Teaching and research laboratories need a bench robot that moves small samples and parts between fixtures and instruments, and feels when it touches something. We want a six-axis articulated arm with a force sensor and a powered gripper, for a dry, heated room.

It bolts to a bench plate with four M8 threads on a 160 mm square, and must return to the same place after being lifted off. A separate cabinet supplies the servo drives, 24 V, 12 V and 5 V. Motor wiring runs inside the arm. The loaded arm must not sink when power fails. A technician must be able to restore every axis's zero without measuring instruments.

The maker is a small machine builder. It works in batches of about 20, assembles by hand at one bench, and has no permanent tooling for large metal parts.

| Target or limit | Value |
|---|---|
| Yearly volume | 200 |
| Load at the tool flange, sensor and gripper included | 2 kg |
| Workpiece | 0.5 kg, up to 30 mm wide |
| Grip force per finger | at least 25 N |
| Reach, shoulder axis to tool flange | 711 mm |
| Blind sector about the vertical axis, without leaning back over the column | at most 20° |
| Roll about the forearm | half a turn each way |
| Hand | points straight down with the forearm level |
| Speed of the slowest arm axis | at least 120°/s |
| Repeatability | ±0.1 mm |
| Total rated servo power | 1,050 W at 200 V |
| Mass | at most 37 kg |
| Width across the shoulder | at most 500 mm |
| Position memory without power | at least 9 months |
| Tool flange | ISO 9409-1-31.5-4-M5 |

The designer's answer:

**What full stretch asks of each joint**

The worst static case is the arm held out level with 2 kg on it. I divide the reach into 305 mm of upper arm, 330 mm of forearm and 76 mm from wrist to flange, which makes 711 mm. The forearm is the longer link because it must house the roll drive and the pitch motor.

I estimate 6.8 kg for the upper arm, 3.3 kg for the elbow block with its roll drive, 2.2 kg for the forearm and 0.6 kg for the wrist. The load's centre lies about 110 mm beyond the flange. The shoulder then carries 9.81 × (6.8 × 0.14 + 3.3 × 0.40 + 2.2 × 0.56 + 0.6 × 0.64 + 2 × 0.82) = 54 N m. The same sum gives about 21 N m at the elbow and 4 N m at the pitch axis.

**Gears without play**

At 711 mm, 3 arcminutes of play in a planetary gearbox would move the flange by 0.6 mm. Every arm axis therefore gets a strain-wave reducer with a crossed roller output bearing. Belts are allowed only on the fast side, where the reducer divides their error by 100.

| Axis | Motor and ratio | Available | Needed |
|---|---|---|---|
| Waist | 400 W, 120:1 with belt | (1.27 × 1.2 − 0.64) × 100 × 0.6 = 53 N m | acceleration only |
| Shoulder | 300 W, 120:1 | 0.95 × 120 × 0.75 = 85.5 N m | 54 N m |
| Elbow | 150 W, 100:1 | 28 N m, the reducer's rating | 21 N m |
| Roll | 150 W, 100:1 | (0.5 − 0.3) × 100 × 0.6 = 12 N m | 4 N m |
| Pitch | 30 W, 100:1 | 5.4 N m, the reducer's rating | 4 N m |
| Tool | 20 W, 80:1 | 0.048 × 80 × 0.7 = 2.7 N m | small offsets |

The subtracted terms are drag in the sealed hollow reducers of waist and roll. That is the price of a cable way through their middle.

**A column with its centre kept free**

A waist motor in line with its reducer would block the wires. It hangs beside the axis instead and drives through a 40:48 belt. The motor is 125 mm long and the base 178 mm high. A 9 mm boss under the reducer lifts the whole drive and leaves 1.5 mm between encoder and bottom plate. Without the boss the encoder would reach below the bench surface.

**Shoulder between two cheeks**

An arm hung on one side would put all its tilting load on one bearing. Two cheeks hold it instead: the reducer sits in one, and a hollow trunnion in a 90 × 106 × 8 mm bearing sits in the other. The trunnion has 0.2 mm of radial play in the arm, so it lines up before its screws are tightened.

The shoulder motor lies along the axis and ends 145 mm outside its cheek. This sets the 150 mm cover and a width of 2 × (68 + 150) = 436 mm.

The elbow motor weighs 0.8 kg. At the elbow it would add 0.8 × 9.81 × 0.305 = 2.4 N m to the shoulder and stick out sideways. I mount it on the trunnion's floor, 6.5 mm from the shoulder axis, with a 1:1 belt to the elbow.

**An upper arm that opens**

A closed, cored casting would leave no way to fit the elbow and its looms. The upper arm is an open cast box with walls 7 mm thick at the rim. A 13 mm side plate closes it and forms the second cheek of the elbow's fork. Two dowels 271 mm apart place the plate. One of them runs in a slot, so their spacing need not be exact.

**Stops for nearly a whole turn**

A fixed waist stop with an 18° lug and a 12° tab would leave a 30° gap. I let the tab sit on a loose ring that turns 12° each way before it meets its buffers, so the stop stands at ±177° and the working range is ±175°. The roll axis has a loose ring too, with its stop at ±182°. Shoulder, elbow and pitch run onto polyurethane at ±92°, ±111°, and 107° up or 117° down.

**Wires through five joints**

Through waist and roll, the looms twist over free lengths of 262 and 152 mm. At elbow and pitch they loop through hollow stubs. Inside the arm, only loose fine-stranded wires cross elbow, roll and pitch, in a braid, because a jacketed cable takes twist badly.

The three long looms are finished and tested on the bench. Four plug pairs behind the belt cover separate the forearm's wiring from the base's. Split grommets and screwed clips close round the looms after they are laid.

**A hand that can be taken apart**

Sensor, adapter and gripper are located by spigots or dowels and clocked by diamond pins, so they return to the same angle. A 0.6 N m gear motor turns a pinion of 5.5 mm radius between two racks, which gives 55 N a jaw. The fingers load each 83 mm rack up to 65 mm above its middle. With friction of 0.3, that costs 2 × 0.3 × 65/83 = 0.47 of the grip, and the side push of the 20° teeth costs 0.3 × tan 20° = 0.11 of the drive. About 55 × 0.89/1.47 = 33 N is left. I rate it at 30 N.

**Making 200 a year**

Base, shoulder, upper arm, elbow block and forearm frame are sand cast in A356, with 1.2° or more of draft, and milled on their seats. Patterns suit batches of 20, and permanent dies are ruled out. Milling these shapes from solid would cut most of the block away.

Most round parts are turned, and sheet parts are laser cut. The shoulder covers are moulded in 2.5 mm ABS, one shape serving both sides. The forearm covers are a left and right pair. Small nylon parts are printed. Motors, reducers, bearings, belts, force sensor and connectors are bought.

**Assembly and service**

The waist drive is built on its plate and lowered into the base. The shoulder follows, and the base loom is drawn up through it. The forearm is built on the bench, closed into the upper arm, and lowered between the cheeks. Shoulder drive, trunnion and elbow motor follow, then the covers and the hand.

The battery has its own cover. A pin through two reamed holes sets the zero of each of the first five axes, and a two-pin gauge, not in the model yet, is to set the tool axis. Two 6 mm holes under the foot take bench pins.

**Check against the brief**

- Load: the joint torques above hold it at full stretch, on estimated masses. Bearings, castings and full-speed motion are to be tested.
- Workpiece: width met, the jaws open to 38 mm. The hand is estimated at 1.4 kg, leaving 0.6 kg; it must be weighed, and lightened if it exceeds 1.5 kg.
- Grip: 30 N a finger by calculation; friction is to be tested.
- Touch: a six-axis 100 N sensor carries the gripper; the lightest contact it detects has yet to be measured.
- Reach: met, 711 mm.
- Blind sector: met, 10°.
- Roll: met, ±180°.
- Hand straight down: met, 115° available.
- Speed: met. The slowest axes turn at 3000/120 = 25 rpm, or 150°/s.
- Repeatability: to be tested.
- Servo power: met, 400 + 300 + 150 + 150 + 30 + 20 = 1,050 W.
- Mass: met on the estimate of 33 kg.
- Width: met, 436 mm.
- Memory: met by calculation, 2.6 Ah / 0.3 mA = 8,700 h, about 12 months.
- Bench and flange patterns: met.
- Return to place: open until your bench plate gets two 6 mm pins beside its threads.
- Zeros: met for the first five axes; the tool axis's gauge must still be drawn and supplied.
- Motor wiring inside: met for the six axes, missed for the gripper motor, whose lead runs outside. Before release, either you accept this 12 V lead outside, or the wrist must grow larger and heavier round a hollow tool drive and sensor, and the 2 kg load and the joint torques be checked again.
- Holding without power: brakes hold waist, shoulder, elbow and pitch. The last three give 1.5 × 120 = 180, 0.48 × 100 = 48 and 0.16 × 100 = 16 N m, against 54, 21 and 4. Roll relies on drag, and the tool axis has no brake, so an off-centre load may turn it. Both are to be tested, and an axis that turns needs a brake.

Several weak spots stay open. The looms bend in tight loops at elbow and pitch and need regular inspection; a bending test must set the interval before release. The gripper's coiled lead, if you keep it, and the sensor's cable lie outside, and the latter trails to the bench, where its slack must be tried over the whole waist travel.

One more is a hazard: the waist, elbow and pitch brakes act through belts, so a broken belt releases the joint, and at elbow or pitch the arm could fall on someone. The robot must not be released without an interlocked guard that keeps people out of its reach while it runs, and a rest that carries forearm and hand before the guard opens. Until it has both, safety near the arm is missed. The fingertips reach 711 + 194 = 905 mm from the waist axis; the guard's size, strength and door lock have to be worked out from this reach, the arm's full speed and your bench. The rest needs a place there too, and a switch that feels the arm lying on it: the encoders sit on the motors, and can't tell that a joint has dropped behind a broken belt. The model doesn't yet have the guard or the rest, and it still has the smaller wrist, without a hollow tool drive and sensor.

design.py (build123d, millimetres) builds the pieces and their assembly, and ends with product, the parts list, where each made piece names the folder of its shop programs. Its other words: bodies: what moves as one, the first standing still; joins: how the copies of a body hold; joints: a tree, each at 0 in the pose drawn; stops: copies that meet at the end of a range; couples: gears, screws, belts and cables; followers: pushed along until they touch; cables: drawn only; order: each copy with the way it comes from, and how far; show: about six seconds of the product at work; stands: false if it is held, hung or bolted down; mounted: what a wall, door or bench holds; pushed: stays until it is moved on; yearly: how many are made in a year; spec: the ratings, loads, sizes and flows of such a product; drives: what moves each axis; tools: tool points with their payload; harnesses: wires and cables with their ends, holds and runs, cut to length. Part 1 of 5:

FILE: design.py
"""Six-axis laboratory arm, 2 kg payload and 711 mm reach, with force sensor and servo gripper."""
import functools
import math
from collections import namedtuple

from build123d import *


X, Y, Z = Vector(1, 0, 0), Vector(0, 1, 0), Vector(0, 0, 1)
UP = (Align.CENTER, Align.CENTER, Align.MIN)
CUT = Mode.SUBTRACT


def on(frame, origin, z, x=X):
    """A frame inside another one, given by its origin and two axes."""
    return frame * Plane(origin, x_dir=x, z_dir=z).location


def polar(radius, angle):
    return radius * math.cos(math.radians(angle)), radius * math.sin(math.radians(angle))


def ring(radius, count, start=0):
    return [polar(radius, start + 360 * k / count) for k in range(count)]


def corners(x, y):
    return [(x, y), (-x, y), (-x, -y), (x, -y)]


def pair(x, y):
    return [(x, y), (x, -y)]


# ---------------------------------------------------------------- axes
SHOULDER_HEIGHT, UPPER_ARM, FOREARM, WRIST_LENGTH = 330, 305, 330, 76
POSE = {"waist": 20, "shoulder": 29, "elbow": 74, "roll": 0, "pitch": 76, "tool": 0}
TRAVEL = {"waist": 175, "shoulder": 90, "elbow": 110, "roll": 180, "pitch": 115, "tool": 200}  # each way
PITCH_UP = 105  # upward the hand stops short of the cable post, downward short of the forearm
OVERRUN = 2  # from the end of an axis's travel to its stop

# Link frames: x runs along the link, y along the pitch axes.
BASE = Rot(0, 0, -POSE["waist"])
SHOULDER = Location()
ARM = Pos(0, 0, SHOULDER_HEIGHT) * Rot(0, POSE["shoulder"] - 90, 0)
ELBOW = ARM * Pos(UPPER_ARM, 0, 0) * Rot(0, POSE["elbow"], 0)
FORE = ELBOW * Rot(POSE["roll"], 0, 0)
WRIST = FORE * Pos(FOREARM, 0, 0) * Rot(0, POSE["pitch"], 0)
HAND = on(WRIST, (WRIST_LENGTH, 0, 0), X, Y) * Rot(0, 0, POSE["tool"])  # z leaves the flange's face

DRAFT = 1.2  # castings and mouldings
SHUT_OFF = 3  # lean of the ends of a moulded cut-out, where steel shuts on steel
LEAD = 0.5  # lead-in chamfer of seats and spigots
EDGE_BREAK = 0.4  # on the milled edges of the links that a hand meets
PLAY, TIGHT = 0.02, 0.02  # off a spigot's radius; the interference of a pressed bearing or dowel
SLIP, FLOAT = 0.02, 0.5  # off an idle bearing's journal; the room in which that bearing slides along it
BOND_LINE = 0.05  # of the glue round a cable tube
THIN, THICK = 2, 3  # sheet gauges

# ---------------------------------------------------------------- bought drives
Servo = namedtuple("Servo", "frame flange pilot pilot_h bolt_r bolt bolts shaft shaft_l flat_l stator brake encoder")
SERVO_400 = Servo(60, 7, 50, 3, 35, 5, 4, 14, 25, 20, 68, 32, 25)
SERVO_300 = Servo(60, 7, 50, 3, 35, 5, 4, 14, 30, 20, 62, 32, 26)
SERVO_150 = Servo(40, 5, 30, 2.5, 23, 4, 2, 8, 25, 17, 56, 26, 18)
SERVO_30 = Servo(40, 5, 30, 2.5, 23, 4, 2, 6, 13, 9, 36, 20, 14)
SERVO_20 = Servo(28, 6, 14, 2, 11, 2, 4, 5, 12, 8, 28, 0, 12)
SHAFT_FLAT = 0.5
SOCKET_BOX = (6, 22)  # offset, width
SOCKETS = {"power": (1, 10.3, 7.3, 6), "encoder": (11.7, 9.2, 4.6, 3)}  # offset along the motor's side, mouth width, height, depth
REAR_SOCKETS = {"power": (6, 7.3, 7.3, 6), "encoder": (-8, 9.2, 4.6, 3)}

# Strain wave units: z = 0 is the seat, the output looks up; tail is where the input ends.
Gear = namedtuple("Gear", "size body back front flange flange_z bolt_r bolt bolts out out_z out_t out_r out_bolt out_bolts shaft bore tail hub hub_r")
WAIST_GEAR = Gear(25, 90, -27.5, 18, 115, (0, 9), 51, 4, 12, 76, 21, 18, 28.5, 4, 12, 35, 29, -33.5, 42, 17.75)
SHOULDER_GEAR = Gear(25, 86, -10, 26, 107, (-10, 0), 48, 5, 8, 68, 30, 15, 23, 6, 8, 0, 14, -7.5, 26, 0)
ELBOW_GEAR = Gear(20, 70, 0, 26.5, 40, (-2, 0), 31, 4, 8, 52, 30, 12, 17, 5, 6, 8, 0, -19, 0, 0)
ROLL_GEAR = Gear(17, 64, -28.5, 19, 84, (0, 7), 37, 3, 12, 54, 22, 18, 20, 3, 12, 24, 19, -35.5, 32, 12.75)
PITCH_GEAR = Gear(14, 50, -4, 8, 64, (-4, 0), 28.5, 3, 6, 40, 13, 8, 10, 3, 6, 6, 0, -13, 0, 0)
TOOL_GEAR = Gear(11, 47, 0, 14.5, 0, (0, 11), 20, 3, 4, 30, 16, 7, 6.5, 3, 4, 0, 5, 0.5, 11, 0)

Pulley = namedtuple("Pulley", "pitch teeth belt bore hub hub_l")
WAIST_DRIVER, WAIST_DRIVEN = Pulley(3, 40, 9, 14, 26, 7), Pulley(3, 48, 9, 29, 0, 0)
ELBOW_PULLEY, PITCH_PULLEY = Pulley(3, 30, 6, 8, 20, 7), Pulley(2, 30, 6, 6, 0, 0)
Belt = namedtuple("Belt", "driven driver centres teeth")
WAIST_BELT = Belt(WAIST_DRIVEN, WAIST_DRIVER, 46.3, 75)
ELBOW_BELT = Belt(ELBOW_PULLEY, ELBOW_PULLEY, 298.5, 229)
PITCH_BELT = Belt(PITCH_PULLEY, PITCH_PULLEY, 104, 134)
WAIST_PULLEY_T = 11

Bearing = namedtuple("Bearing", "bore outside width land ball", defaults=(0,))
TRUNNION_BEARING, ELBOW_BEARING, WRIST_BEARING = Bearing(90, 106, 8, 97, 4), Bearing(25, 37, 7, 28.8), Bearing(20, 32, 7, 23.8)

GLAND_HOLE, GLAND_SLIT, FRAME_HOLE, FRAME_LOOMS = 14, 10, 18, pair(0, -3.5)  # the frame's grommet grips power and signals apart
BUSH_SQUEEZE, PLUG_SQUEEZE = 0.6, 2  # oversize of rubber in a tube and in a cored hole
WASHER_T = 0.8  # serrated washers of the earth screws
CLIP_T, CLIP_W, CLIP_EAR = 1.2, 8, 5.5  # nylon P-clips
ARM_CLIP, ELBOW_CLIP, FOREARM_CLIP, WRIST_CLIP, CORD_CLIP = 8, 5, 3, 4, 5  # their bores; the last only guides
CORD_D, TIE = 4, (2.5, 1)  # the two cords outside; width and thickness of a cable tie
DOWEL_D, SMALL_DOWEL_D, SMALL_DOWEL_L, SMALL_DOWEL_IN = 5, 3, 8, 5  # the pins that set the axes' zeros have these diameters too
DOWEL_L, BUFFER_L, BUFFER_STUD = 16, 20, (6, 10)
Bow = namedtuple("Bow", "r width height angle")  # a piece of a ring; r is its middle radius
BOW_CORNER, RING_CORNER = 2, 2.7  # of the bowed buffers; milled in the stop rings
DIAMOND_D, DIAMOND_LAND, DIAMOND_W = 2.97, 0.8, 2.2  # head of a diamond pin; it takes 0.05 of error in its distance

# ---------------------------------------------------------------- base
FOOT, FOOT_H, FOOT_CORNER = 206, 42, 8
ANCHOR_SQUARE, ANCHOR_SINK = 160, 10  # four M8
FOOT_DOWELS, FOOT_DOWEL = [(60, -92), (-60, 92)], (6, 10)  # two pins in the bench give the robot its place again
COLUMN_R, COLUMN_TOP_R, BASE_H = 96, 89, 178
BASE_ROOM_R, BASE_ROOM_TOP_R, BASE_THROAT_R, BASE_LEDGE = 87, 83, 67, 150
BOTTOM_R, BOTTOM_RECESS = 98, 4.5
PANEL_X, PANEL_W, PANEL_Z, PANEL_SCREW_X = -103, 84, (28, 149), 36
WINDOW_W, WINDOW_Z = 62, (49, 146)
EARTH_SPOT, EARTH_RECESS, PLATE_EARTH_SPOT = (-22, 41), (18, 9), (-25, 122)  # width and depth of the recess in the window's sill
BATTERY_Z, BATTERY_ROOM, BATTERY_SLOT, BATTERY_COVER_H = 163, (62, 19, 17), (24, 8), 27
CELL, CELL_HOLDER, HOLDER_FLOOR = (14.5, 50.5), (57, 17, 15), 2  # IEC size AA
PanelSocket = namedtuple("PanelSocket", "z shell flange screws pin rings leading")
PANEL_SOCKETS = {  # shells, pins and patterns differ, so that neither takes the other's plug
    "Power socket": PanelSocket(76, 44.5, 50.8, 39.7, 1.6, [(3.4, 3), (9.3, 9), (15.2, 14)], 3),  # MIL-DTL-5015, shell 28
    "Signal socket": PanelSocket(125, 30, 38, 30, 1, [(0, 1), (3.6, 6), (7.2, 12), (10.8, 18)], 0),
}
SOCKET_BACK = 12
WAIST_PLATE_R, WAIST_PLATE_T, WAIST_BOSS = 80, 12, 9  # the reducer stands on a boss, to leave the motor its length
WAIST_PLATE_PLAY = 0.06  # off its radius, for a milled seat
BASE_DOWEL_SPOT, BASE_DOWEL_IN, PULLEY_BAY_R = polar(73, 45), 8, 25  # the bay in the throat clears the motor's pulley
SPACER_L, SPACER_SPOTS = 30, [polar(52, a) for a in (45, 100, -100, -45)]
BRACKET_T, BRACKET_BEND = 5, 6.5
BRACKET_Z = BASE_H - WAIST_PLATE_T - SPACER_L - BRACKET_T
BRACKET_OUTLINE = [(-13, 30), (-17.5, 53), (-12, 59), (-2, 59), (44, 42), (75, 28)]  # one half
BRACKET_WALL_X, BRACKET_DROP, BRACKET_HOLE, BRACKET_SLIT = -21, 83, (3, 22), 5
TIE_TONGUE = [(0, 5), (14, 5), (14, 8), (20, 8)]  # one half: below the wall, across; the loom is tied to it
TENSION = 4  # length over which a belt motor slides
BOARD_W, BOARD_H, BOARD_T, BOARD_Z, BOARD_GAP, BOARD_SPOTS = 56, 58, 1.6, 82, 6, corners(23.5, 24.5)
WAIST_RING_R, WAIST_RING_T, WAIST_RING_PLAY, WAIST_TAB_R, WAIST_LUG_R = 73, 17.5, 0.25, 80.5, 74.5
WAIST_TAB, WAIST_LUG = 6, 9  # half angles
WAIST_KEEPER_Z = BASE_H + WAIST_RING_T + 0.5
WAIST_FLOAT = TRAVEL["waist"] + OVERRUN - 180 + WAIST_TAB + WAIST_LUG
WAIST_BUFFER = Bow(63.5, 10, 12, 54)
WAIST_BLOCK = Bow(63.2, 11, WAIST_BUFFER.height, 18)  # its hollow side finds its place at the plate's boss
WAIST_POCKET_R, WAIST_POCKET_DEPTH = 69.5, 15
WAIST_TUBE = (26, 1.5, 78)  # outside, wall, length
MARK_W, MARK_H, MARK_T, MARK_TICK = 18, 9, 0.8, 0.3

# ---------------------------------------------------------------- shoulder
DRUM_Z, DRUM_R, DECK_Z, LEDGE_Z = BASE_H + 2, 88.5, 249, 204
SKIRT_R, SKIRT_Y, LEDGE_T = 82, 60, 5
FLOOR_Z, CHAMBER_TOP, CHAMBER_R, CHAMBER_Y, DECK_HOLE = 218, 241, 79, 55, 72
SPOT_FACE = (14, 1.5)  # under the screws in the cast floor
WAIST_SEAT = BASE_H + WAIST_BOSS
WAIST_FACE = WAIST_SEAT + WAIST_GEAR.out_z
CHEEK_IN, CHEEK_OUT, CHEEK_R, CHEEK_FOOT = 43, 68, 71, 54
CONE_R, CONE_DROP, CONE_TIP_R, CONE_L, CONE_EDGE, COVER_WALL = 68, 123.5, 37, 150, 4.5, 2.5
CONE_SPOTS = [polar(61, 55), polar(61, 125), (-53, -78), (53, -78)]
COVER_FLOOR, COVER_GAP = 3, 0.2  # under a screw's head; half a seam
GATE_PAD = (14, 2.5, 0.5)  # width, height, proud of the rim; under the cone's foot, where the gate's vestige touches nothing
GLAND_Z, GLAND_WINDOW, GLAND_PLATE = 229, (28, 18), (48, 22)
ADAPTER_T, SEAL, O_RING = 15, (14, 24, 6), (70, 1.5)
# At each end of its travel the arm's ribbed flank runs onto a buffer, which is sunk in the deck over a solid pillar
DECK_BUFFER_D, DECK_BUFFER_X, DECK_BUFFER_Z, DECK_BUFFER_WELL, PILLAR_R = 30, 65, 237, 36, 23

# ---------------------------------------------------------------- upper arm
ARM_R, ARM_TIP_R, ARM_Y, FORK_Y, FORK_X = 73, 57, 40, 27, 215
ARM_WALL, ARM_BOSS_R, ACCESS_D = 7, 7, 68
RIB_X, SIDE_EDGE = 68, 3
SIDE_SPOTS = [*pair(RIB_X, 45), *pair(208, 38), *pair(-45, 45)]
FLANK_SPOT = (-128, 60)  # a thread for the user's hose clip, shut by its screw
ARM_DOWELS = [(-64, 0), (207, 0)]
SIDE_DOWEL_DEPTH, DOWEL_SLOT = 7, 2  # the dowel by the elbow places the side plate; the other only clocks it, in a slot that is so much longer than wide
SIDE_POCKET, SIDE_POCKET_DEPTH = (104, 172, -48, 48), 8
PLUGS_X, ARM_CLIP_X, DUCT_CLIP_X, CAP_CLIP_X = 141, 94, 177, 293  # the looms of base and forearm meet between their clips
GUARD_OUTLINE = [(219, 28), (261, 55), (283, 55)]  # one half
GUARD_SPOTS = [(232, 0), *pair(268, 49)]
# Power and signals each have a duct to the elbow, with a mouth under the cap; their plugs pass both
DUCT_Z, DUCT_W, DUCT_DEPTH, DUCT_X, MOUTH_X, MOUTH_W, MOUTH_EDGE = 21, 18, 11, (192, 282), 274, 12, 0.7  # x: the centres of the round ends
BELT_Y, BELT_GROOVE = 34, (14, 7, 10)  # offset, width, depth
BELT_TUNNEL_X = 80  # the two grooves are one as far as this, so that the belt comes out under the trunnion
BELT_COVER_OUTLINE, BELT_COVER_SPOTS = [(73, 50), (204, 50), (204, 24), (263, 24)], [*pair(81, 32), *pair(197, 32), (246, 0)]  # one half
ARM_WINDOW = (88, 190, -44, 44)  # under the belt cover; a hand reaches plugs, clips and belt through it
TRUNNION_SEAT, TRUNNION_L, TRUNNION_FLOOR, TRUNNION_BORE, TRUNNION_CABLE, PULLEY_HOLE = 2, 34, 6, 70, -25, 36
EARTH_SHELF, EARTH_SHELF_DEPTH, ARM_EARTH_SPOT = 28, 7, (97, -35)  # one corner of the window is left as a shelf for the earth screw
TRUNNION_PLAY = 0.2  # in its seat in the arm: it lines itself up with its bearing before it is screwed tight
TRUNNION_BOLT_R, PULLER_THREAD = 40, (5, 12)  # by two threads it is drawn out of the cheek, with its bearing on it
LOOM_HOLE, LOOM_SINK = 18, (21, 2)  # the plugs pass the hole before its split grommet goes in
LOOM_PLATE, LOOM_PLATE_SPOTS = [(-35, 6), (-40, 11), (-40, 25), (-29, 25), (-16, 13)], pair(-36, 20.5)  # one half
ELBOW_MOTOR_X = UPPER_ARM - ELBOW_BELT.centres
MOTOR_PLATE_R, MOTOR_PLATE_T, MOTOR_PLATE_BACK, MOTOR_PLATE_SPOTS = 32.5, 4, -20.5, pair(-13, 25.5)
CAP_R, CAP_H, CAP_EDGE, CAP_WALL, CAP_ROOM, CAP_SPOTS = 47, 22, 7, 4, 19, ring(36, 3, 60)
BUFFER_SPOT, BUFFER_TILT, BUFFER_D = (220.5, 40), 18, 20  # square to the tongue's flank at the end of the travel
BUFFER_RIB = [(0, -13), (0, 19), (-6, 19), (-17, -22)]  # along the buffer, outward

# ---------------------------------------------------------------- elbow block and roll drive
TONGUE_Y, TONGUE_R, TONGUE_END = 26, 52, (92, 41)
BULGE = [(76, 22), (88, 43), (115, 53)]  # three points of its arc: along, radius
BLOCK_X = 128
GEAR_POCKET_D, WEB_Y, STUB_ROOM_D, STUB_D, STUB_T, ELBOW_STUB_L = 73, -9, 46, 64, 4, 13
PASSAGE = [(15, 9), (32, 9), (32, 27), (48, 27), (54, 16)]  # one half
BLOCK_ROOM, BLOCK_ROOM_X, BLOCK_BORE, BLOCK_BORE_X = (38, 64), 48, 69, 86
HATCH_X, HATCH_Z, HATCH, HATCH_T, HATCH_HOLE, HATCH_DEPTH = 66, -40, (34, 46), 4, (27, 28), 17  # the lower buffer strikes the hatch
ROLL_SEAT, ROLL_FLANGE_D, ROLL_FLANGE_T, ROLL_SPIGOT, ROLL_BACK = 148, 100, 8, (72, 12), 88
STATOR_X, STATOR_D, STATOR_BORE, STACK, ROTOR_BORE, AIR_GAP = 100, 60, 43, 10, 33, 0.6
WINDING, WINDING_R, WINDING_GAP, STATOR_WALL = 4.5, 27.3, 2, 3  # the potted end turns, and the air between them and any metal
STATOR_LEAD, READER_SPOTS, STEADY_SPOTS = (0, 25), [polar(23.5, a) for a in (68, 112)], [polar(23.5, a) for a in (-60, -120)]  # in the housing's back wall
ENCODER_X, ENCODER_D, ENCODER_BORE, ENCODER_T, READER_T = 80, 28, 18, 6, 9
ROLL_TAIL, ROLL_FACE = ROLL_SEAT + ROLL_GEAR.tail, ROLL_SEAT + ROLL_GEAR.out_z
ROLL_SHAFT_COLLAR, ROLL_SLEEVE, ROLL_SHAFT_BORE, ROLL_TUBE = 2, 12, 15.5, (14, 0.5, 108)
STEADY_LEG, STEADY_T, STEADY_PLAY = 10, 5, 0.2  # the bush that carries the tube's rear end
ROLL_RING_X, ROLL_RING_R, ROLL_RING_T, ROLL_TAB, ROLL_PIN_R, ROLL_PIN_L, ROLL_STOP_SLEEVE = 158.5, 43, 9, 10, 46.5, 20, 6
ROLL_FLOAT = TRAVEL["roll"] + OVERRUN - 180 + math.degrees(math.asin((ROLL_TAB + DOWEL_D) / 2 / ROLL_PIN_R))
ROLL_BUFFER, ROLL_POCKET_R, ROLL_POCKET_DEPTH = Bow(36, 7, 6, 48), 40.4, 6.5
ROLL_BUFFER_START = ROLL_FLOAT + math.degrees(math.asin(ROLL_STOP_SLEEVE / 2 / ROLL_GEAR.bolt_r))

# ---------------------------------------------------------------- forearm
HUB_R, HUB_X, SEAM_X, FRAME_X, HUB_END, HUB_SPIGOT = 54, BLOCK_X + 1.5, 177, 181, 183, 30
NOSE_R, NOSE_Y, NOSE_EDGE = 43, 50, 24
FORE_ROWS = [(183, 108, 108, 53), (196, 106, 103, 47), (210, 103, 96, 37), (225, 101, 89, 28), (242, 2 * NOSE_Y, 2 * NOSE_R, NOSE_EDGE)]  # along, width, height, corner
SLOT_X = 273
REAR_GAP = (0.6, 1.2)  # between hub and covers, at their seam and on their flanks; it takes the gates' vestiges
PRONG_IN, PRONG_OUT, PRONG_ROOT, PRONG_R, BAY_DRAFT = 25, 33, 35.5, 38, 1.5
FRAME_T, FRAME_R, FRAME_RECESS = 8, 49.5, 4
POST_X, POST_Z, POST_H, POST_FOOT, POST_BORE = 250, 35, 43, (27, 10), 6
POST_FLARE = [(8, 13), (6.2, 19), (5.5, POST_H, 0.3)]  # radius, height
BRIDGE_X, BRIDGE_T, BRIDGE_NOTCH = 255, 12, (8, 14)  # width and depth of the way for the post's wires
PITCH_MOTOR_X, PITCH_BELT_Y = FOREARM - PITCH_BELT.centres, 42
MOTOR_WINDOW, SOCKET_NOTCH = (194, 248, -21, 21), (218, 248, -30, 0)  # from, to, bottom, top
PAD_X, PAD, POST_SEAT = 247, (30, 26, 14), 20
FORE_COVER_SPOTS = pair(BRIDGE_X, 28)
BAY_CLIP_X, BAY_CLIP_SEAT = 205, 12  # a flat on the far prong's lower edge

# ---------------------------------------------------------------- wrist
WRIST_Y, WRIST_Z, WRIST_X, WRIST_EDGE = 23.5, 25, (-24, 46), 3
WRIST_ROOM, WRIST_ROOM_CORNER, WRIST_STUB_D = (30, 32), 5.5, 33
TAIL_R = 40
PITCH_STOP_R, PITCH_STOP_ANGLE, PITCH_PIN, PITCH_BUFFER = 32.5, 15, (6, 16), (10, 8)  # a sleeved pin that runs in a cut-out of the near prong
TOOL_ADAPTER_T, TOOL_ADAPTER_END = 5, 6.5
GREASE_ANGLE, GREASE_Z, GREASE_SEAT = 155, 10.5, (6.5, 0.5)  # the screw that shuts the tool reducer's grease port
FLANGE_D, FLANGE_T, FLANGE_RECESS, FLANGE_BOLT_R, FLANGE_PILOT = 40, 9, (20, 6), 15.75, 7  # ISO 9409-1-31.5-4-M5

# ---------------------------------------------------------------- hand, measured from the flange
SENSOR_D, SENSOR_Z, SENSOR_PILOT = 70, (7, 31), 12
RUN_OUT, SHORT_RUN_OUT = 1, 0.6  # of the drill past the reamer; the short one leaves the sensor plate a floor under its pin
SENSOR_FOOT, SENSOR_HUB, SENSOR_BORE, SENSOR_SPIGOT, SENSOR_BOLT_R = 12, (48, 21.5), 50, 1.5, 29.5  # its fixed part, and its measuring ring
NECK_D, NECK_FLANGE = 48, 6
GRIPPER, GRIPPER_Z, GRIPPER_ROOM, GRIPPER_ROOF = (42, 64), (45, 115), (30, 48), 8
GRIPPER_SOCKET = (14, 68)
LID_Z, LID, LID_WINDOW = 94, (46, 36), (30, 28)
GUIDE_L, GUIDE_H, GUIDE_FLOOR, PINION_ROOM = 106, 19, 4, 23
MODULE, PINION_TEETH, PINION_W, PINION_HUB = 0.5, 22, 6, (9.5, 5.5)
PRESSURE_ANGLE, BACKLASH = 20, 0.06
PINION_R = MODULE * PINION_TEETH / 2
RACK_BACK, RACK_H, RACK_Y, RACK_GAPS, RACK_PLAY = 17, 10, (-34, 49), range(-4, 16), 0.05  # as long as the guide allows, so that they cock little
TRACK = (PINION_R - MODULE - RACK_PLAY, RACK_BACK + RACK_PLAY)
LUG_X, LUG_Y, LUG_H = 11, 37, 4
JAW_OPEN, JAW_SHUT = 1.5, 17.5
FINGER_Y, FINGER_W, FINGER_L, FINGER_TIP, FINGER_FOOT = 51, 18, 56, 22, 4
VEE_DEPTH, VEE_ANGLE = 4, 120  # in the fingertips, for round work
GRIP_MOTOR_D, GRIP_MOTOR_L, GRIP_MOTOR_BOSS, GRIP_SHAFT = 22, 68, 12, 4
GUIDE_FACE = GRIPPER_Z[1] + GUIDE_H
PLUG_H, PLUG_L, PLUG_D, PLUG_TURN, HAND_SOCKET_BACK = 9, 22, 9, 60, 6  # angled M8 plugs of the coiled lead; the post's is turned out of the hand's way
HAND_THREAD = (8, 1)  # IEC 61076-2-104


def cup_r(gear):
    """Pitch radius of the flexspline: the size is its diameter in tenths of an inch."""
    return round(gear.size * 1.27, 1)


def pitch_r(pulley):
    return pulley.teeth * pulley.pitch / (2 * math.pi)


def belt_lean(belt):
    return math.asin((pitch_r(belt.driven) - pitch_r(belt.driver)) / belt.centres)


def wheels(frame, belt):
    """Frames of the driven and the driving pulley, each turned so that its grooves take the belt's teeth."""
    top = 90 - math.degrees(belt_lean(belt))
    run = belt.centres * math.cos(belt_lean(belt))
    return frame * Rot(0, 0, top), frame * Pos(belt.centres, 0, 0) * Rot(0, 0, top + math.degrees(run % belt.driver.pitch / pitch_r(belt.driver)))


def up(frame, z):
    return frame * Pos(0, 0, z)


def under(frame, z=0):
    """The frame at height z that looks the other way."""
    return frame * Pos(0, 0, z) * Rot(180, 0, 0)


def on_flat(shaft, diameter, z, length):
    """Place of a set screw whose tip bears on a shaft's flat."""
    return on(shaft, (diameter / 2 - SHAFT_FLAT + length, 0, z), X, Y)


def home_mark(frame, radius, z, slope):
    return frame * Pos(radius, 0, z) * Rot(0, -slope, 0)


# ---------------------------------------------------------------- where the drives and fittings sit
PANEL = on(BASE, (PANEL_X, 0, 0), -X, -Y)
BASE_TOP, WAIST_UNIT = up(BASE, BASE_H), up(BASE, WAIST_SEAT)
WAIST_MOTOR = BASE * Pos(WAIST_BELT.centres, 0, BRACKET_Z)
WAIST_BELT_Z = WAIST_SEAT + WAIST_GEAR.tail - WAIST_PULLEY_T / 2
WAIST_IN, WAIST_OUT = wheels(up(BASE, WAIST_BELT_Z), WAIST_BELT)
BOARD = on(BASE, (BRACKET_WALL_X - BRACKET_T - BOARD_GAP, 0, BOARD_Z), -X, -Y)
NEAR_CHEEK = on(SHOULDER, (0, -CHEEK_OUT, SHOULDER_HEIGHT), -Y)
FAR_CHEEK = on(SHOULDER, (0, CHEEK_OUT, SHOULDER_HEIGHT), Y, -X)
GLANDS = [cheek * Pos(0, GLAND_Z - SHOULDER_HEIGHT, 0) for cheek in (NEAR_CHEEK, FAR_CHEEK)]
SHOULDER_UNIT = under(NEAR_CHEEK) * Rot(0, 0, 22.5)
SHOULDER_MOTOR = up(under(NEAR_CHEEK), SHOULDER_GEAR.back - ADAPTER_T)
SHOULDER_OUTPUT = on(ARM, (0, -CHEEK_OUT, 0), Y)
NEAR_SIDE, FAR_SIDE = on(ARM, (0, -ARM_Y, 0), -Y), on(ARM, (0, ARM_Y, 0), Y)
TRUNNION = up(FAR_SIDE, -TRUNNION_SEAT)
ELBOW_MOTOR = under(TRUNNION * Pos(ELBOW_MOTOR_X, 0, 0), TRUNNION_FLOOR + MOTOR_PLATE_T)
ELBOW_BELT_PLANE = on(ARM, (UPPER_ARM, BELT_Y, 0), -Y, -X)
ELBOW_IN, ELBOW_OUT = wheels(ELBOW_BELT_PLANE, ELBOW_BELT)
ELBOW_UNIT = on(ARM, (UPPER_ARM, FORK_Y, 0), -Y, -X)
ELBOW_OUTPUT = on(ELBOW, (0, FORK_Y, 0), -Y) * Rot(0, 0, 30)
ELBOW_STUB = on(ELBOW, (0, STUB_T - TONGUE_Y, 0), -Y)
CAPS = [face * Pos(UPPER_ARM, 0, 0) for face in (NEAR_SIDE, FAR_SIDE)]
HATCH_SEAT = on(ELBOW, (HATCH_X, 0, HATCH_Z), -Z)
ROLL_AXIS, FORE_AXIS = on(ELBOW, (0, 0, 0), X, Y), on(FORE, (0, 0, 0), X, Y)
PITCH_UNIT = on(FORE, (FOREARM, PRONG_OUT, 0), -Y) * Rot(0, 0, 30)
PITCH_OUTPUT = on(WRIST, (0, PRONG_OUT, 0), -Y)
PITCH_MOTOR = on(FORE, (PITCH_MOTOR_X, PRONG_OUT, 0), Y)
PITCH_BELT_PLANE = on(FORE, (FOREARM, PITCH_BELT_Y, 0), Y, -X)
PITCH_IN, PITCH_OUT = wheels(PITCH_BELT_PLANE, PITCH_BELT)
NEAR_PRONG, FAR_PRONG = on(FORE, (0, -PRONG_OUT, 0), -Y), on(FORE, (0, PRONG_OUT, 0), Y)
WRIST_STUB = under(NEAR_PRONG * Pos(FOREARM, 0, 0))
POST, PAD_SEAT = FORE * Pos(POST_X, 0, POST_Z), on(FORE, (BRIDGE_X, 0, -POST_Z), -Z)
TAIL = on(WRIST, (WRIST_X[0], 0, 0), -X, Y)
TOOL_MOTOR = on(WRIST, (WRIST_X[1], 0, 0), X, Y)
TOOL_UNIT = up(TOOL_MOTOR, TOOL_ADAPTER_T)
GUIDE = up(HAND, GRIPPER_Z[1])
PINION = up(GUIDE, GUIDE_FLOOR + 0.5)
JAWS = [up(HAND, GUIDE_FACE) * Rot(0, 0, a) for a in (0, 180)]
HAND_SOCKETS = [up(POST, POST_H) * Rot(0, 0, PLUG_TURN), on(HAND, (-GRIPPER[0] / 2, *GRIPPER_SOCKET), -X, -Z)]
LID_SEAT = on(HAND, (-GRIPPER[0] / 2, 0, LID_Z), -X, Y)
BATTERY = PANEL * Pos(0, BATTERY_Z, -BATTERY_ROOM[2])
WAIST_BLOCKS = [BASE_TOP * Rot(0, 0, a) for a in (90, -90)]
COLUMN_SLOPE = (COLUMN_R - COLUMN_TOP_R) / (BASE_H - FOOT_H)
SLOPE = math.tan(math.radians(DRAFT))
ARM_TAPER = math.degrees(math.asin((ARM_R - ARM_TIP_R) / UPPER_ARM))
ARM_BACK, ARM_FRONT = (ARM * Rot(0, turn, 0) * Pos(0, -FORK_Y, ARM_R) * Rot(DRAFT, 0, 0) for turn in (ARM_TAPER, 180 - ARM_TAPER))
GREASE_PORT = on(TOOL_UNIT * Rot(0, 0, GREASE_ANGLE), (TOOL_GEAR.body / 2, 0, GREASE_Z), X, Y)
CLIPS = {
    "Arm clip": ([on(ARM, (ARM_CLIP_X, -FORK_Y, 0), Y, Z)], ARM_CLIP),
    "Duct clip": ([on(ARM, (DUCT_CLIP_X, -FORK_Y, way * DUCT_Z), Y, way * Z) for way in (-1, 1)], ELBOW_CLIP),  # in pairs: power, signals
    "Cap clip": ([on(ARM, (CAP_CLIP_X, -ARM_Y, way * DUCT_Z), -Y, way * Z) for way in (-1, 1)], ELBOW_CLIP),
    "Elbow clip": ([on(ELBOW, (38, WEB_Y, way * 4), -Y, way * Z) for way in (-1, 1)], ELBOW_CLIP),
    "Bay clip": ([on(FORE, (BAY_CLIP_X, 22, -POST_Z), -Z, Y)], WRIST_CLIP),  # this and the wrist's close round a branch of each loom
    "Forearm clip": ([on(FORE, (266, -PRONG_OUT, way * 12), -Y, -way * Z) for way in (-1, 1)], FOREARM_CLIP),
    "Wrist clip": ([on(WRIST, (-19.5, -1.5, WRIST_ROOM[1] / 2), -Z, Y)], WRIST_CLIP),
    "Cord clip": ([on(ARM_BACK, (298, 67, 0), Z, -Y), on(ARM_BACK, (96, 3, 0), Z, Y)], CORD_CLIP),  # the lower one clears the deck
}

# ---------------------------------------------------------------- screws and holes
CAP, BUTTON, SUNK, GRUB = "ISO4762", "ISO7380", "ISO10642", "ISO4026"
SET_SCREWS = {"Waist": (4, 6), "Shoulder": (4, 6), "Elbow": (4, 6), "Pitch": (3, 5), "Tool": (2, 3), "Pinion": (3, 3)}
PITCH = {2: 0.4, 2.5: 0.45, 3: 0.5, 4: 0.7, 5: 0.8, 6: 1, 8: 1.25}
CLEARANCE = {2: 2.4, 2.5: 2.9, 3: 3.4, 4: 4.5, 5: 5.5, 6: 6.6, 8: 9}
COUNTERBORE = {2: 4.3, 3: 6, 4: 8, 5: 9.5, 8: 15}
CAP_HEAD = {2: 3.8, 2.5: 4.5, 3: 5.5, 4: 7, 5: 8.5, 6: 10}
DRILL_POINT = 140

Screws = namedtuple("Screws", "kind m length grip places")  # grip: from under the head to the tapped face
Drilling = namedtuple("Drilling", "place d depth kind through sink_d sink fine run_out", defaults=("plain", True, 0, 0, 0, RUN_OUT))  # place: the mouth, z outward; fine: a pitch


def spread(frames, spots):
    return [frame * Pos(x, y, 0) for frame in (frames if isinstance(frames, list) else [frames]) for x, y in spots]


def radial(frame, x, y):
    """The frame at a spot, with its x pointing away from the centre."""
    return frame * Pos(x, y, 0) * Rot(0, 0, math.degrees(math.atan2(y, x)))


def screws(kind, m, length, grip, faces, spots):
    """Screws that go into the given faces, through grip mm of other pieces."""
    return Screws(kind, m, length, grip, [up(place, grip) for place in spread(faces, spots)])


def flange_spots(gear):
    return ring(gear.bolt_r, gear.bolts)


def output_spots(gear):
    return ring(gear.out_r, gear.out_bolts)


def motor_spots(servo):
    return ring(servo.bolt_r, servo.bolts, 45)


def output_screws(gear, frame, length, grip):
    return screws(CAP, gear.out_bolt, length, grip, up(frame, gear.out_z), output_spots(gear))


def motor_screws(servo, frame, length):
    return Screws(CAP, servo.bolt, length, servo.flange, [under(place, -servo.flange) for place in spread(frame, motor_spots(servo))])


def clip_screw(name, length):
    frames, bundle = CLIPS[name]
    return screws(BUTTON, 3, length, 2 * CLIP_T, frames, [(bundle / 2 + CLIP_EAR, 0)])


SOCKET_SEATS = {name: PANEL * Pos(0, socket.z, THICK) for name, socket in PANEL_SOCKETS.items()}
ROLL_STOP_SPOTS = flange_spots(ROLL_GEAR)[::ROLL_GEAR.bolts // 2]
# Screws and set screws go in with medium threadlocker, but for the earth screws and those of the plastic covers.
SCREWS = {
    "Bottom screw": screws(BUTTON, 4, 10, THIN, under(BASE, BOTTOM_RECESS), ring(92, 4, 45)),
    "Panel screw": screws(BUTTON, 4, 10, THICK, PANEL, [(way * PANEL_SCREW_X, z) for way in (-1, 1) for z in (36, 88.5, 141)]),
    "Battery cover screw": screws(BUTTON, 4, 10, THICK, PANEL, [(way * PANEL_SCREW_X, BATTERY_Z) for way in (-1, 1)]),
    "Battery holder screw": screws(SUNK, 3, 8, HOLDER_FLOOR, BATTERY, ring(15, 2)),
    "Socket screw": screws(BUTTON, 3, 6, THICK, up(PANEL, THICK), [(x, s.z + z) for s in PANEL_SOCKETS.values() for x, z in corners(s.screws / 2, s.screws / 2)]),
    "Waist plate screw": screws(SUNK, 5, 20, WAIST_PLATE_T, up(BASE, BASE_H - WAIST_PLATE_T), ring(73, 8, 22.5)),
    "Waist stop screw": screws(BUTTON, 4, 20, WAIST_BLOCK.height, WAIST_BLOCKS, pair(WAIST_BLOCK.r, 5)),
    "Waist reducer screw": screws(CAP, 4, 16, WAIST_GEAR.flange_z[1], WAIST_UNIT, flange_spots(WAIST_GEAR)),
    "Bracket screw": screws(CAP, 5, 45, SPACER_L + BRACKET_T, under(BASE, BASE_H - WAIST_PLATE_T), SPACER_SPOTS),
    "Waist motor screw": motor_screws(SERVO_400, WAIST_MOTOR, 12),
    "Waist pulley screw": screws(CAP, 3, 16, WAIST_PULLEY_T, under(WAIST_IN, WAIST_PULLEY_T / 2), ring(WAIST_GEAR.hub_r, 6)),
    "Board screw": screws(CAP, 3, 12, BOARD_GAP + BOARD_T, up(BOARD, -BOARD_GAP), BOARD_SPOTS),
    "Earth screw": screws(BUTTON, 4, 6, WASHER_T, [PANEL * Pos(*EARTH_SPOT, -EARTH_RECESS[1]), under(PANEL * Pos(*PLATE_EARTH_SPOT))], [(0, 0)]),
    "Waist output screw": output_screws(WAIST_GEAR, up(SHOULDER, WAIST_SEAT), 16, FLOOR_Z - SPOT_FACE[1] - WAIST_FACE),
    "Shoulder reducer screw": screws(CAP, 5, 35, ADAPTER_T - SHOULDER_GEAR.back, under(SHOULDER_UNIT), flange_spots(SHOULDER_GEAR)),
    "Shoulder motor screw": motor_screws(SERVO_300, SHOULDER_MOTOR, 16),
    "Shoulder cover screw": screws(CAP, 4, 12, COVER_FLOOR, [NEAR_CHEEK, FAR_CHEEK], CONE_SPOTS),
    "Gland screw": screws(BUTTON, 3, 8, THIN, GLANDS, ring(19, 2)),
    "Shoulder output screw": output_screws(SHOULDER_GEAR, SHOULDER_OUTPUT, 20, CHEEK_OUT - SHOULDER_GEAR.out_z - FORK_Y),
    "Side screw": screws(CAP, 5, 16, 7.5, up(NEAR_SIDE, FORK_Y - ARM_Y), SIDE_SPOTS),
    **{f"{name} screw": clip_screw(name, 8) for name in CLIPS},
    "Shoulder earth screw": screws(BUTTON, 4, 6, WASHER_T, FAR_CHEEK, [(36, -68)]),
    "Arm earth screw": screws(BUTTON, 4, 6, WASHER_T, [on(ARM, (ARM_EARTH_SPOT[0], ARM_Y - EARTH_SHELF_DEPTH, ARM_EARTH_SPOT[1]), Y), on(ARM, (97, -FORK_Y, 30), Y)], [(0, 0)]),
    "Flank screw": screws(BUTTON, 4, 6, 0, ARM_FRONT, [FLANK_SPOT]),
    "Guard screw": screws(CAP, 3, 8, 5, up(NEAR_SIDE, FORK_Y + THICK - ARM_Y), GUARD_SPOTS),
    "Trunnion screw": screws(CAP, 5, 45, TRUNNION_L, TRUNNION, ring(TRUNNION_BOLT_R, 6)[1:]),
    "Loom plate screw": screws(BUTTON, 3, 8, THIN, up(TRUNNION, TRUNNION_L), LOOM_PLATE_SPOTS),
    "Elbow motor screw": motor_screws(SERVO_150, ELBOW_MOTOR, 10),
    "Elbow plate screw": screws(CAP, 4, 10, MOTOR_PLATE_T, under(ELBOW_MOTOR, MOTOR_PLATE_T), MOTOR_PLATE_SPOTS),
    "Elbow reducer screw": screws(CAP, 4, 20, ARM_Y - FORK_Y, under(ELBOW_UNIT), flange_spots(ELBOW_GEAR)[1:]),
    "Belt cover screw": screws(BUTTON, 3, 8, THIN, up(FAR_SIDE, -THIN), BELT_COVER_SPOTS),
    "Elbow cap screw": screws(CAP, 4, 25, CAP_H - 4.5, CAPS, CAP_SPOTS),
    "Elbow output screw": output_screws(ELBOW_GEAR, ELBOW_OUTPUT, 14, FORK_Y - ELBOW_GEAR.out_z - WEB_Y),
    "Elbow stub screw": screws(SUNK, 3, 10, STUB_T, ELBOW_STUB, ring(27, 4, 45)),
    "Block earth screw": screws(BUTTON, 3, 6, WASHER_T, on(ELBOW, (0, WEB_Y, 0), -Y), [(39, -21.5)]),
    "Hatch screw": screws(BUTTON, 3, 10, HATCH_T, HATCH_SEAT, pair(0, 18.5)),
    "Roll housing screw": screws(CAP, 4, 16, ROLL_FLANGE_T, up(ROLL_AXIS, BLOCK_X), ring(46, 6, 15)),
    "Roll reducer screw": screws(CAP, 3, 14, ROLL_GEAR.flange_z[1], up(ROLL_AXIS, ROLL_SEAT), [spot for spot in flange_spots(ROLL_GEAR) if spot not in ROLL_STOP_SPOTS]),
    "Roll stop screw": screws(CAP, 3, 20, ROLL_GEAR.flange_z[1] + ROLL_STOP_SLEEVE, up(ROLL_AXIS, ROLL_SEAT), ROLL_STOP_SPOTS),
    "Roll shaft screw": screws(CAP, 3, 16, ROLL_SLEEVE, under(ROLL_AXIS, ROLL_TAIL), ring(ROLL_GEAR.hub_r, 6)),
    "Reader screw": screws(CAP, 2.5, 14, READER_T, under(ROLL_AXIS, ROLL_BACK), READER_SPOTS),
    "Steady screw": screws(CAP, 2.5, 20, STEADY_LEG + STEADY_T, under(ROLL_AXIS, ROLL_BACK), STEADY_SPOTS),
    "Roll output screw": output_screws(ROLL_GEAR, up(FORE_AXIS, ROLL_SEAT), 12, 7.5),
    "Frame screw": screws(CAP, 5, 16, FRAME_T, up(FORE_AXIS, FRAME_X), corners(40, 16)),
    "Pitch reducer screw": screws(CAP, 3, 10, -PITCH_GEAR.back, under(PITCH_UNIT), flange_spots(PITCH_GEAR)),
    "Pitch motor screw": motor_screws(SERVO_30, PITCH_MOTOR, 10),
    "Pitch plate screw": screws(CAP, 4, 10, MOTOR_PLATE_T, PITCH_MOTOR, MOTOR_PLATE_SPOTS),
    "Wrist stub screw": screws(BUTTON, 3, 8, THICK, under(WRIST_STUB), ring(21, 3)),
    "Forearm earth screw": screws(BUTTON, 3, 6, WASHER_T, NEAR_PRONG, [(282, -21)]),
    "Forearm cover screw": screws(CAP, 3, 8, COVER_FLOOR, [NEAR_PRONG, FAR_PRONG], FORE_COVER_SPOTS),
    "Post screw": screws(CAP, 3, 14, POST_FOOT[1] - 2, POST, pair(BRIDGE_X - POST_X, 8)),
    "Pad screw": screws(CAP, 3, 16, PAD[2] - 3.5, PAD_SEAT, pair(0, 7.5)),
    "Pitch output screw": output_screws(PITCH_GEAR, PITCH_OUTPUT, 8, 2.6),
    "Wrist cap screw": screws(CAP, 3, 10, 4, TAIL, pair(0, 20.5)),
    "Wrist earth screw": screws(BUTTON, 3, 6, WASHER_T, TAIL, [(17.5, -17)]),
    "Tool reducer screw": screws(CAP, 3, 25, TOOL_ADAPTER_T + TOOL_GEAR.flange_z[1], TOOL_MOTOR, flange_spots(TOOL_GEAR)),
    "Grease screw": screws(BUTTON, 3, 4, 0, up(GREASE_PORT, -GREASE_SEAT[1]), [(0, 0)]),
    "Tool motor screw": screws(CAP, 2, 8, 4.2, TOOL_MOTOR, motor_spots(SERVO_20)),
    "Flange screw": screws(CAP, 3, 8, FLANGE_T - FLANGE_RECESS[1], up(HAND, -FLANGE_T), output_spots(TOOL_GEAR)),
    "Sensor plate screw": screws(SUNK, 5, 14, SENSOR_Z[0], HAND, ring(FLANGE_BOLT_R, 4, 45)),
    "Sensor screw": screws(CAP, 4, 20, 14, up(HAND, SENSOR_Z[0]), ring(19, 4, 17)),
    "Gripper adapter screw": screws(CAP, 4, 12, NECK_FLANGE, up(HAND, SENSOR_Z[1]), corners(*polar(SENSOR_BOLT_R, 12))),
    "Gripper body screw": screws(CAP, 4, 16, 9.5, under(HAND, GRIPPER_Z[0]), corners(9, 15)),
    "Gripper lid screw": screws(BUTTON, 3, 6, THIN, LID_SEAT, corners(18.5, 13.5)),
    "Grip motor screw": screws(CAP, 2.5, 8, GUIDE_FLOOR, GUIDE, ring(8.5, 4, 45)),
    "Guide screw": screws(CAP, 4, 25, GUIDE_H - 4.5, GUIDE, pair(0, 28)),
    "Guide cover screw": screws(SUNK, 3, 10, THICK, up(HAND, GUIDE_FACE), [*pair(0, 17), *pair(0, 46)]),
    "Finger screw": screws(CAP, 3, 10, FINGER_FOOT, [up(jaw, LUG_H) for jaw in JAWS], [(14, 40), (14, 46)]),
}

EARTHS = ("Earth", "Shoulder earth", "Arm earth", "Block earth", "Forearm earth", "Wrist earth")
BASE_DOWEL = BASE_TOP * Pos(*BASE_DOWEL_SPOT, -WAIST_PLATE_T)
DECK_BUFFERS = spread(up(SHOULDER, DECK_BUFFER_Z), ring(DECK_BUFFER_X, 2))
ARM_DOWEL_SEATS = spread(up(NEAR_SIDE, FORK_Y - ARM_Y), ARM_DOWELS)
FLANGE_DOWEL = HAND * Pos(0, FLANGE_BOLT_R, 0)
BUFFERS = [on(ARM * Rot(turn, 0, 0) * Pos(BUFFER_SPOT[0], 0, BUFFER_SPOT[1]) * Rot(0, -BUFFER_TILT, 0) * Rot(0, 0, lean), (0, 0, 0), X, Y) for turn, lean in ((0, -DRAFT), (180, DRAFT))]
ROLL_PIN = FORE_AXIS * Pos(0, ROLL_PIN_R, FRAME_X)
PITCH_STOP = on(WRIST, (0, -WRIST_Y, 0), -Y) * Pos(*polar(PITCH_STOP_R, PITCH_STOP_ANGLE))
# Each joint of the hand is placed by a round dowel or a spigot, and clocked by a diamond pin, whose lands stand across the line between the two.
# They are listed by the piece that they are pressed into.
DOWELLED_FACES = {"Wrist housing": [(TOOL_MOTOR, *polar(TOOL_GEAR.bolt_r, 22))], "Gripper body": [(under(HAND, GRIPPER_Z[0]), 0, 20), (GUIDE, 8, 28)]}
HAND_DOWELS = {piece: [radial(face, x, y) for face, x, y in faces] for piece, faces in DOWELLED_FACES.items()}
DIAMOND_PINS = {
    **{piece: [radial(face, -x, -y) for face, x, y in faces] for piece, faces in DOWELLED_FACES.items()},
    "Sensor plate": [radial(up(HAND, SENSOR_Z[0]), SENSOR_BOLT_R, 0)],
    "Gripper adapter": [radial(under(HAND, SENSOR_Z[1]), 0, -SENSOR_BOLT_R)],
}
# An axis stands at its zero when a pin goes through the first link's hole into the second's; for the tool axis a gauge with two pins joins them.
# The elbow's hole also lets a key through to the elbow clips' screws
WAIST_ZERO, SHOULDER_ZERO_R, ELBOW_ZERO_R, ROLL_ZERO_X, PITCH_ZERO, TOOL_ZERO_X, ZERO_DEPTH = polar(75.5, -80), 60, 40, 132.5, (-19, -20), 26, 6

ZERO_HOLES = [
    ("Shoulder", SHOULDER * Pos(*WAIST_ZERO, LEDGE_Z), SMALL_DOWEL_D, LEDGE_T), ("Waist plate", BASE_TOP * Pos(*WAIST_ZERO), SMALL_DOWEL_D, WAIST_PLATE_T),
    ("Shoulder", NEAR_CHEEK * Pos(0, SHOULDER_ZERO_R), DOWEL_D, CHEEK_OUT - CHEEK_IN), ("Side plate", NEAR_SIDE * Pos(SHOULDER_ZERO_R, 0), DOWEL_D, 0),
    ("Side plate", CAPS[0] * Pos(0, -ELBOW_ZERO_R), DOWEL_D, ARM_Y - FORK_Y), ("Elbow block", on(ELBOW, (0, -TONGUE_Y, -ELBOW_ZERO_R), -Y), DOWEL_D, 0),
    ("Roll hub", on(FORE, (ROLL_ZERO_X, HUB_R, 0), Y), SMALL_DOWEL_D, 4), ("Roll housing", on(ELBOW, (ROLL_ZERO_X, ROLL_FLANGE_D / 2, 0), Y), SMALL_DOWEL_D, 0),
    ("Forearm frame", NEAR_PRONG * Pos(FOREARM, 0) * Pos(*PITCH_ZERO), SMALL_DOWEL_D, PRONG_OUT - PRONG_IN), ("Wrist housing", on(WRIST, (0, -WRIST_Y, 0), -Y) * Pos(*PITCH_ZERO), SMALL_DOWEL_D, 0),
    ("Wrist housing", on(WRIST, (TOOL_ZERO_X, 0, -WRIST_Z), -Z), SMALL_DOWEL_D, 0), ("Tool flange", on(HAND, (0, -FLANGE_D / 2, -FLANGE_T / 2), -Y), SMALL_DOWEL_D, 0),
]

PLACES = {
    "Base": [BASE],
    "Bottom plate": [under(BASE, BOTTOM_RECESS)],
    "Connector plate": [PANEL],
    "Battery cover": [PANEL * Pos(0, BATTERY_Z)],
    "Battery holder": [BATTERY],
    "Battery": [on(BATTERY, (-CELL[1] / 2, 0, HOLDER_FLOOR + CELL[0] / 2), X, Y)],
    **{name: [seat] for name, seat in SOCKET_SEATS.items()},
    "Home mark": [home_mark(BASE, COLUMN_TOP_R + 7 * COLUMN_SLOPE, BASE_H - 7, math.degrees(math.atan(COLUMN_SLOPE))), home_mark(SHOULDER, DRUM_R - 7 * SLOPE, DRUM_Z + 7, DRAFT)],
    "Base dowel": [up(BASE_DOWEL, -BASE_DOWEL_IN)],
    "Waist plate": [up(BASE_TOP, -WAIST_PLATE_T)],
    "Waist stop ring": [BASE_TOP],
    "Waist stop block": WAIST_BLOCKS,
    "Waist buffer": [block * Rot(0, 0, way * (WAIST_BLOCK.angle + WAIST_BUFFER.angle) / 2) for block in WAIST_BLOCKS for way in (1, -1)],
    "Waist reducer": [WAIST_UNIT],
    "Waist flexspline": [up(SHOULDER, WAIST_SEAT)],
    "Waist wave generator": [up(WAIST_IN, WAIST_SEAT - WAIST_BELT_Z)],
    "Waist pulley": [WAIST_IN],
    "Waist motor pulley": [WAIST_OUT],
    "Waist set screw": [on_flat(WAIST_OUT, SERVO_400.shaft, -9.5, 6)],
    "Waist belt": [up(BASE, WAIST_BELT_Z)],
    "Bracket spacer": spread(up(BASE, BRACKET_Z + BRACKET_T), SPACER_SPOTS),
    "Waist motor bracket": [up(BASE, BRACKET_Z)],
    "Bracket grommet": [BASE * Pos(BRACKET_HOLE[0], 0, BRACKET_Z)],
    **{f"Waist {part}": [WAIST_MOTOR] for part in ("motor", "brake", "encoder")},
    "Waist rotor": [up(WAIST_OUT, BRACKET_Z - WAIST_BELT_Z)],
    "Board spacer": spread(up(BOARD, -BOARD_GAP), BOARD_SPOTS),
    "Junction board": [BOARD],
    **{f"{name} washer": [up(place, -WASHER_T) for place in SCREWS[f"{name} screw"].places] for name in EARTHS},
    "Shoulder": [SHOULDER],
    "Waist cable tube": [under(SHOULDER, FLOOR_Z)],
    "Waist cable bush": [up(SHOULDER, FLOOR_Z)],
    "Deck plug": [up(SHOULDER, DECK_Z)],
    "Gland plate": GLANDS,
    "Motor grommet": GLANDS[:1],
    "Shoulder grommet": [GLANDS[1], TRUNNION * Pos(TRUNNION_CABLE, 0, TRUNNION_L)],
    "Shoulder cover": [NEAR_CHEEK, FAR_CHEEK],
    "Shoulder reducer": [SHOULDER_UNIT],
    "Shoulder flexspline": [SHOULDER_OUTPUT],
    "Shoulder wave generator": [under(NEAR_CHEEK)],
    "Shoulder set screw": [on_flat(under(NEAR_CHEEK), SERVO_300.shaft, SHOULDER_GEAR.tail + 3, 6)],
    "Shoulder seal ring": [up(SHOULDER_UNIT, SHOULDER_GEAR.back + 0.6)],
    "Shoulder shaft seal": [up(SHOULDER_MOTOR, SERVO_300.pilot_h + 0.5)],
    **{f"Shoulder {part}": [SHOULDER_MOTOR] for part in ("adapter", "motor", "brake", "encoder", "rotor")},
    "Shoulder buffer": DECK_BUFFERS,
    **{f"Trunnion bearing {part}": [up(FAR_CHEEK, -TRUNNION_BEARING.width)] for part in ("outer", "inner")},
    "Trunnion": [TRUNNION],
    "Loom plate": [up(TRUNNION, TRUNNION_L)],
    "Trunnion grommet": [TRUNNION * Pos(TRUNNION_CABLE, 0, LOOM_SINK[1])],
    "Upper arm": [ARM],
    "Side plate": [ARM],
    "Arm dowel": [up(seat, -10) for seat in ARM_DOWEL_SEATS],
    "Cable guard": [up(NEAR_SIDE, FORK_Y - ARM_Y)],
    "Belt cover": [up(FAR_SIDE, -THIN)],
    "Motor plate": [ELBOW_MOTOR, PITCH_MOTOR],
    **{f"Elbow {part}": [ELBOW_MOTOR] for part in ("motor", "brake", "encoder")},
    "Elbow rotor": [up(ELBOW_OUT, BELT_Y - (ARM_Y - TRUNNION_SEAT + TRUNNION_FLOOR + MOTOR_PLATE_T))],
    "Elbow pulley": [ELBOW_IN],
    "Elbow motor pulley": [under(ELBOW_OUT)],
    "Elbow set screw": [on_flat(wheel, ELBOW_PULLEY.bore, -8, 6) for wheel in (ELBOW_IN, under(ELBOW_OUT))],
    "Elbow belt": [ELBOW_BELT_PLANE],
    "Elbow reducer": [ELBOW_UNIT],
    "Elbow flexspline": [ELBOW_OUTPUT],
    "Elbow wave generator": [up(ELBOW_IN, BELT_Y - FORK_Y)],
    "Elbow buffer": BUFFERS,
    "Elbow cap": CAPS,
    **{f"Elbow bearing {part}": [on(ELBOW, (0, -FORK_Y, 0), -Y)] for part in ("outer", "inner")},
    "Elbow block": [ELBOW],
    "Elbow stub": [ELBOW_STUB],
    "Elbow hatch": [HATCH_SEAT],
    "Roll housing": [up(ROLL_AXIS, BLOCK_X)],
    **{f"Roll {part}": [up(ROLL_AXIS, STATOR_X)] for part in ("stator", "rotor")},
    **{f"Roll encoder {part}": [up(ROLL_AXIS, ENCODER_X)] for part in ("ring", "reader")},
    "Roll shaft": [up(ROLL_AXIS, ROLL_TAIL)],
    **{f"Roll {part}": [up(ROLL_AXIS, ROLL_SEAT)] for part in ("reducer", "wave generator")},
    "Roll flexspline": [up(FORE_AXIS, ROLL_SEAT)],
    "Roll hub": [up(FORE_AXIS, ROLL_FACE)],
    "Roll cable tube": [under(FORE_AXIS, FRAME_X)],
    "Tube steady": [under(ROLL_AXIS, ROLL_BACK)],
    "Roll stop ring": [up(ROLL_AXIS, ROLL_RING_X)],
    "Roll buffer": [up(ROLL_AXIS, ROLL_RING_X + ROLL_POCKET_DEPTH - ROLL_BUFFER.height) * Rot(0, 0, a + way * (ROLL_BUFFER_START + ROLL_BUFFER.angle / 2)) for a in (0, 180) for way in (1, -1)],
    "Roll stop sleeve": [up(place, -ROLL_STOP_SLEEVE) for place in SCREWS["Roll stop screw"].places],
    "Roll stop pin": [up(ROLL_PIN, -ROLL_PIN_L)],
    **{name: [FORE] for name in ("Forearm frame", "Forearm cover right", "Forearm cover left")},
    "Forearm grommet": [up(FORE_AXIS, FRAME_X + FRAME_RECESS)],
    "Cable post": [POST],
    "Forearm pad": [PAD_SEAT],
    "Hand socket": HAND_SOCKETS,
    "Hand plug": [up(seat, THICK) for seat in HAND_SOCKETS],
    "Cord tie": [on(HAND_SOCKETS[0], (PLUG_L / 2, 0, THICK + PLUG_H), X, Y)],
    **{f"Pitch {part}": [PITCH_MOTOR] for part in ("motor", "brake", "encoder")},
    "Pitch rotor": [up(PITCH_OUT, PRONG_OUT - PITCH_BELT_Y)],
    "Pitch pulley": [PITCH_IN, PITCH_OUT],
    "Pitch set screw": [on_flat(wheel, PITCH_PULLEY.bore, 0, 5) for wheel in (PITCH_IN, PITCH_OUT)],
    "Pitch belt": [PITCH_BELT_PLANE],
    "Pitch reducer": [PITCH_UNIT],
    "Pitch flexspline": [PITCH_OUTPUT],
    "Pitch wave generator": [under(PITCH_IN, PRONG_OUT - PITCH_BELT_Y)],
    "Wrist stub": [WRIST_STUB],
    **{f"Wrist bearing {part}": [on(WRIST, (0, -WRIST_Y, 0), Y)] for part in ("outer", "inner")},
    "Wrist housing": [WRIST],
    "Wrist cap": [WRIST],
    "Pitch stop pin": [up(PITCH_STOP, PITCH_BUFFER[1] - PITCH_PIN[1])],
    "Pitch buffer": [PITCH_STOP],
    "Hand dowel": [up(seat, -SMALL_DOWEL_IN) for seats in HAND_DOWELS.values() for seat in seats],
    "Diamond pin": [up(seat, -SMALL_DOWEL_IN) for seats in DIAMOND_PINS.values() for seat in seats],
    **{f"Tool {part}": [TOOL_MOTOR] for part in ("adapter", "motor", "encoder", "rotor")},
    **{f"Tool {part}": [TOOL_UNIT] for part in ("reducer", "wave generator")},
    "Tool set screw": [on_flat(TOOL_UNIT, SERVO_20.shaft, 2.8, 3)],
    "Tool flexspline": [up(HAND, -FLANGE_T - TOOL_GEAR.out_z)],
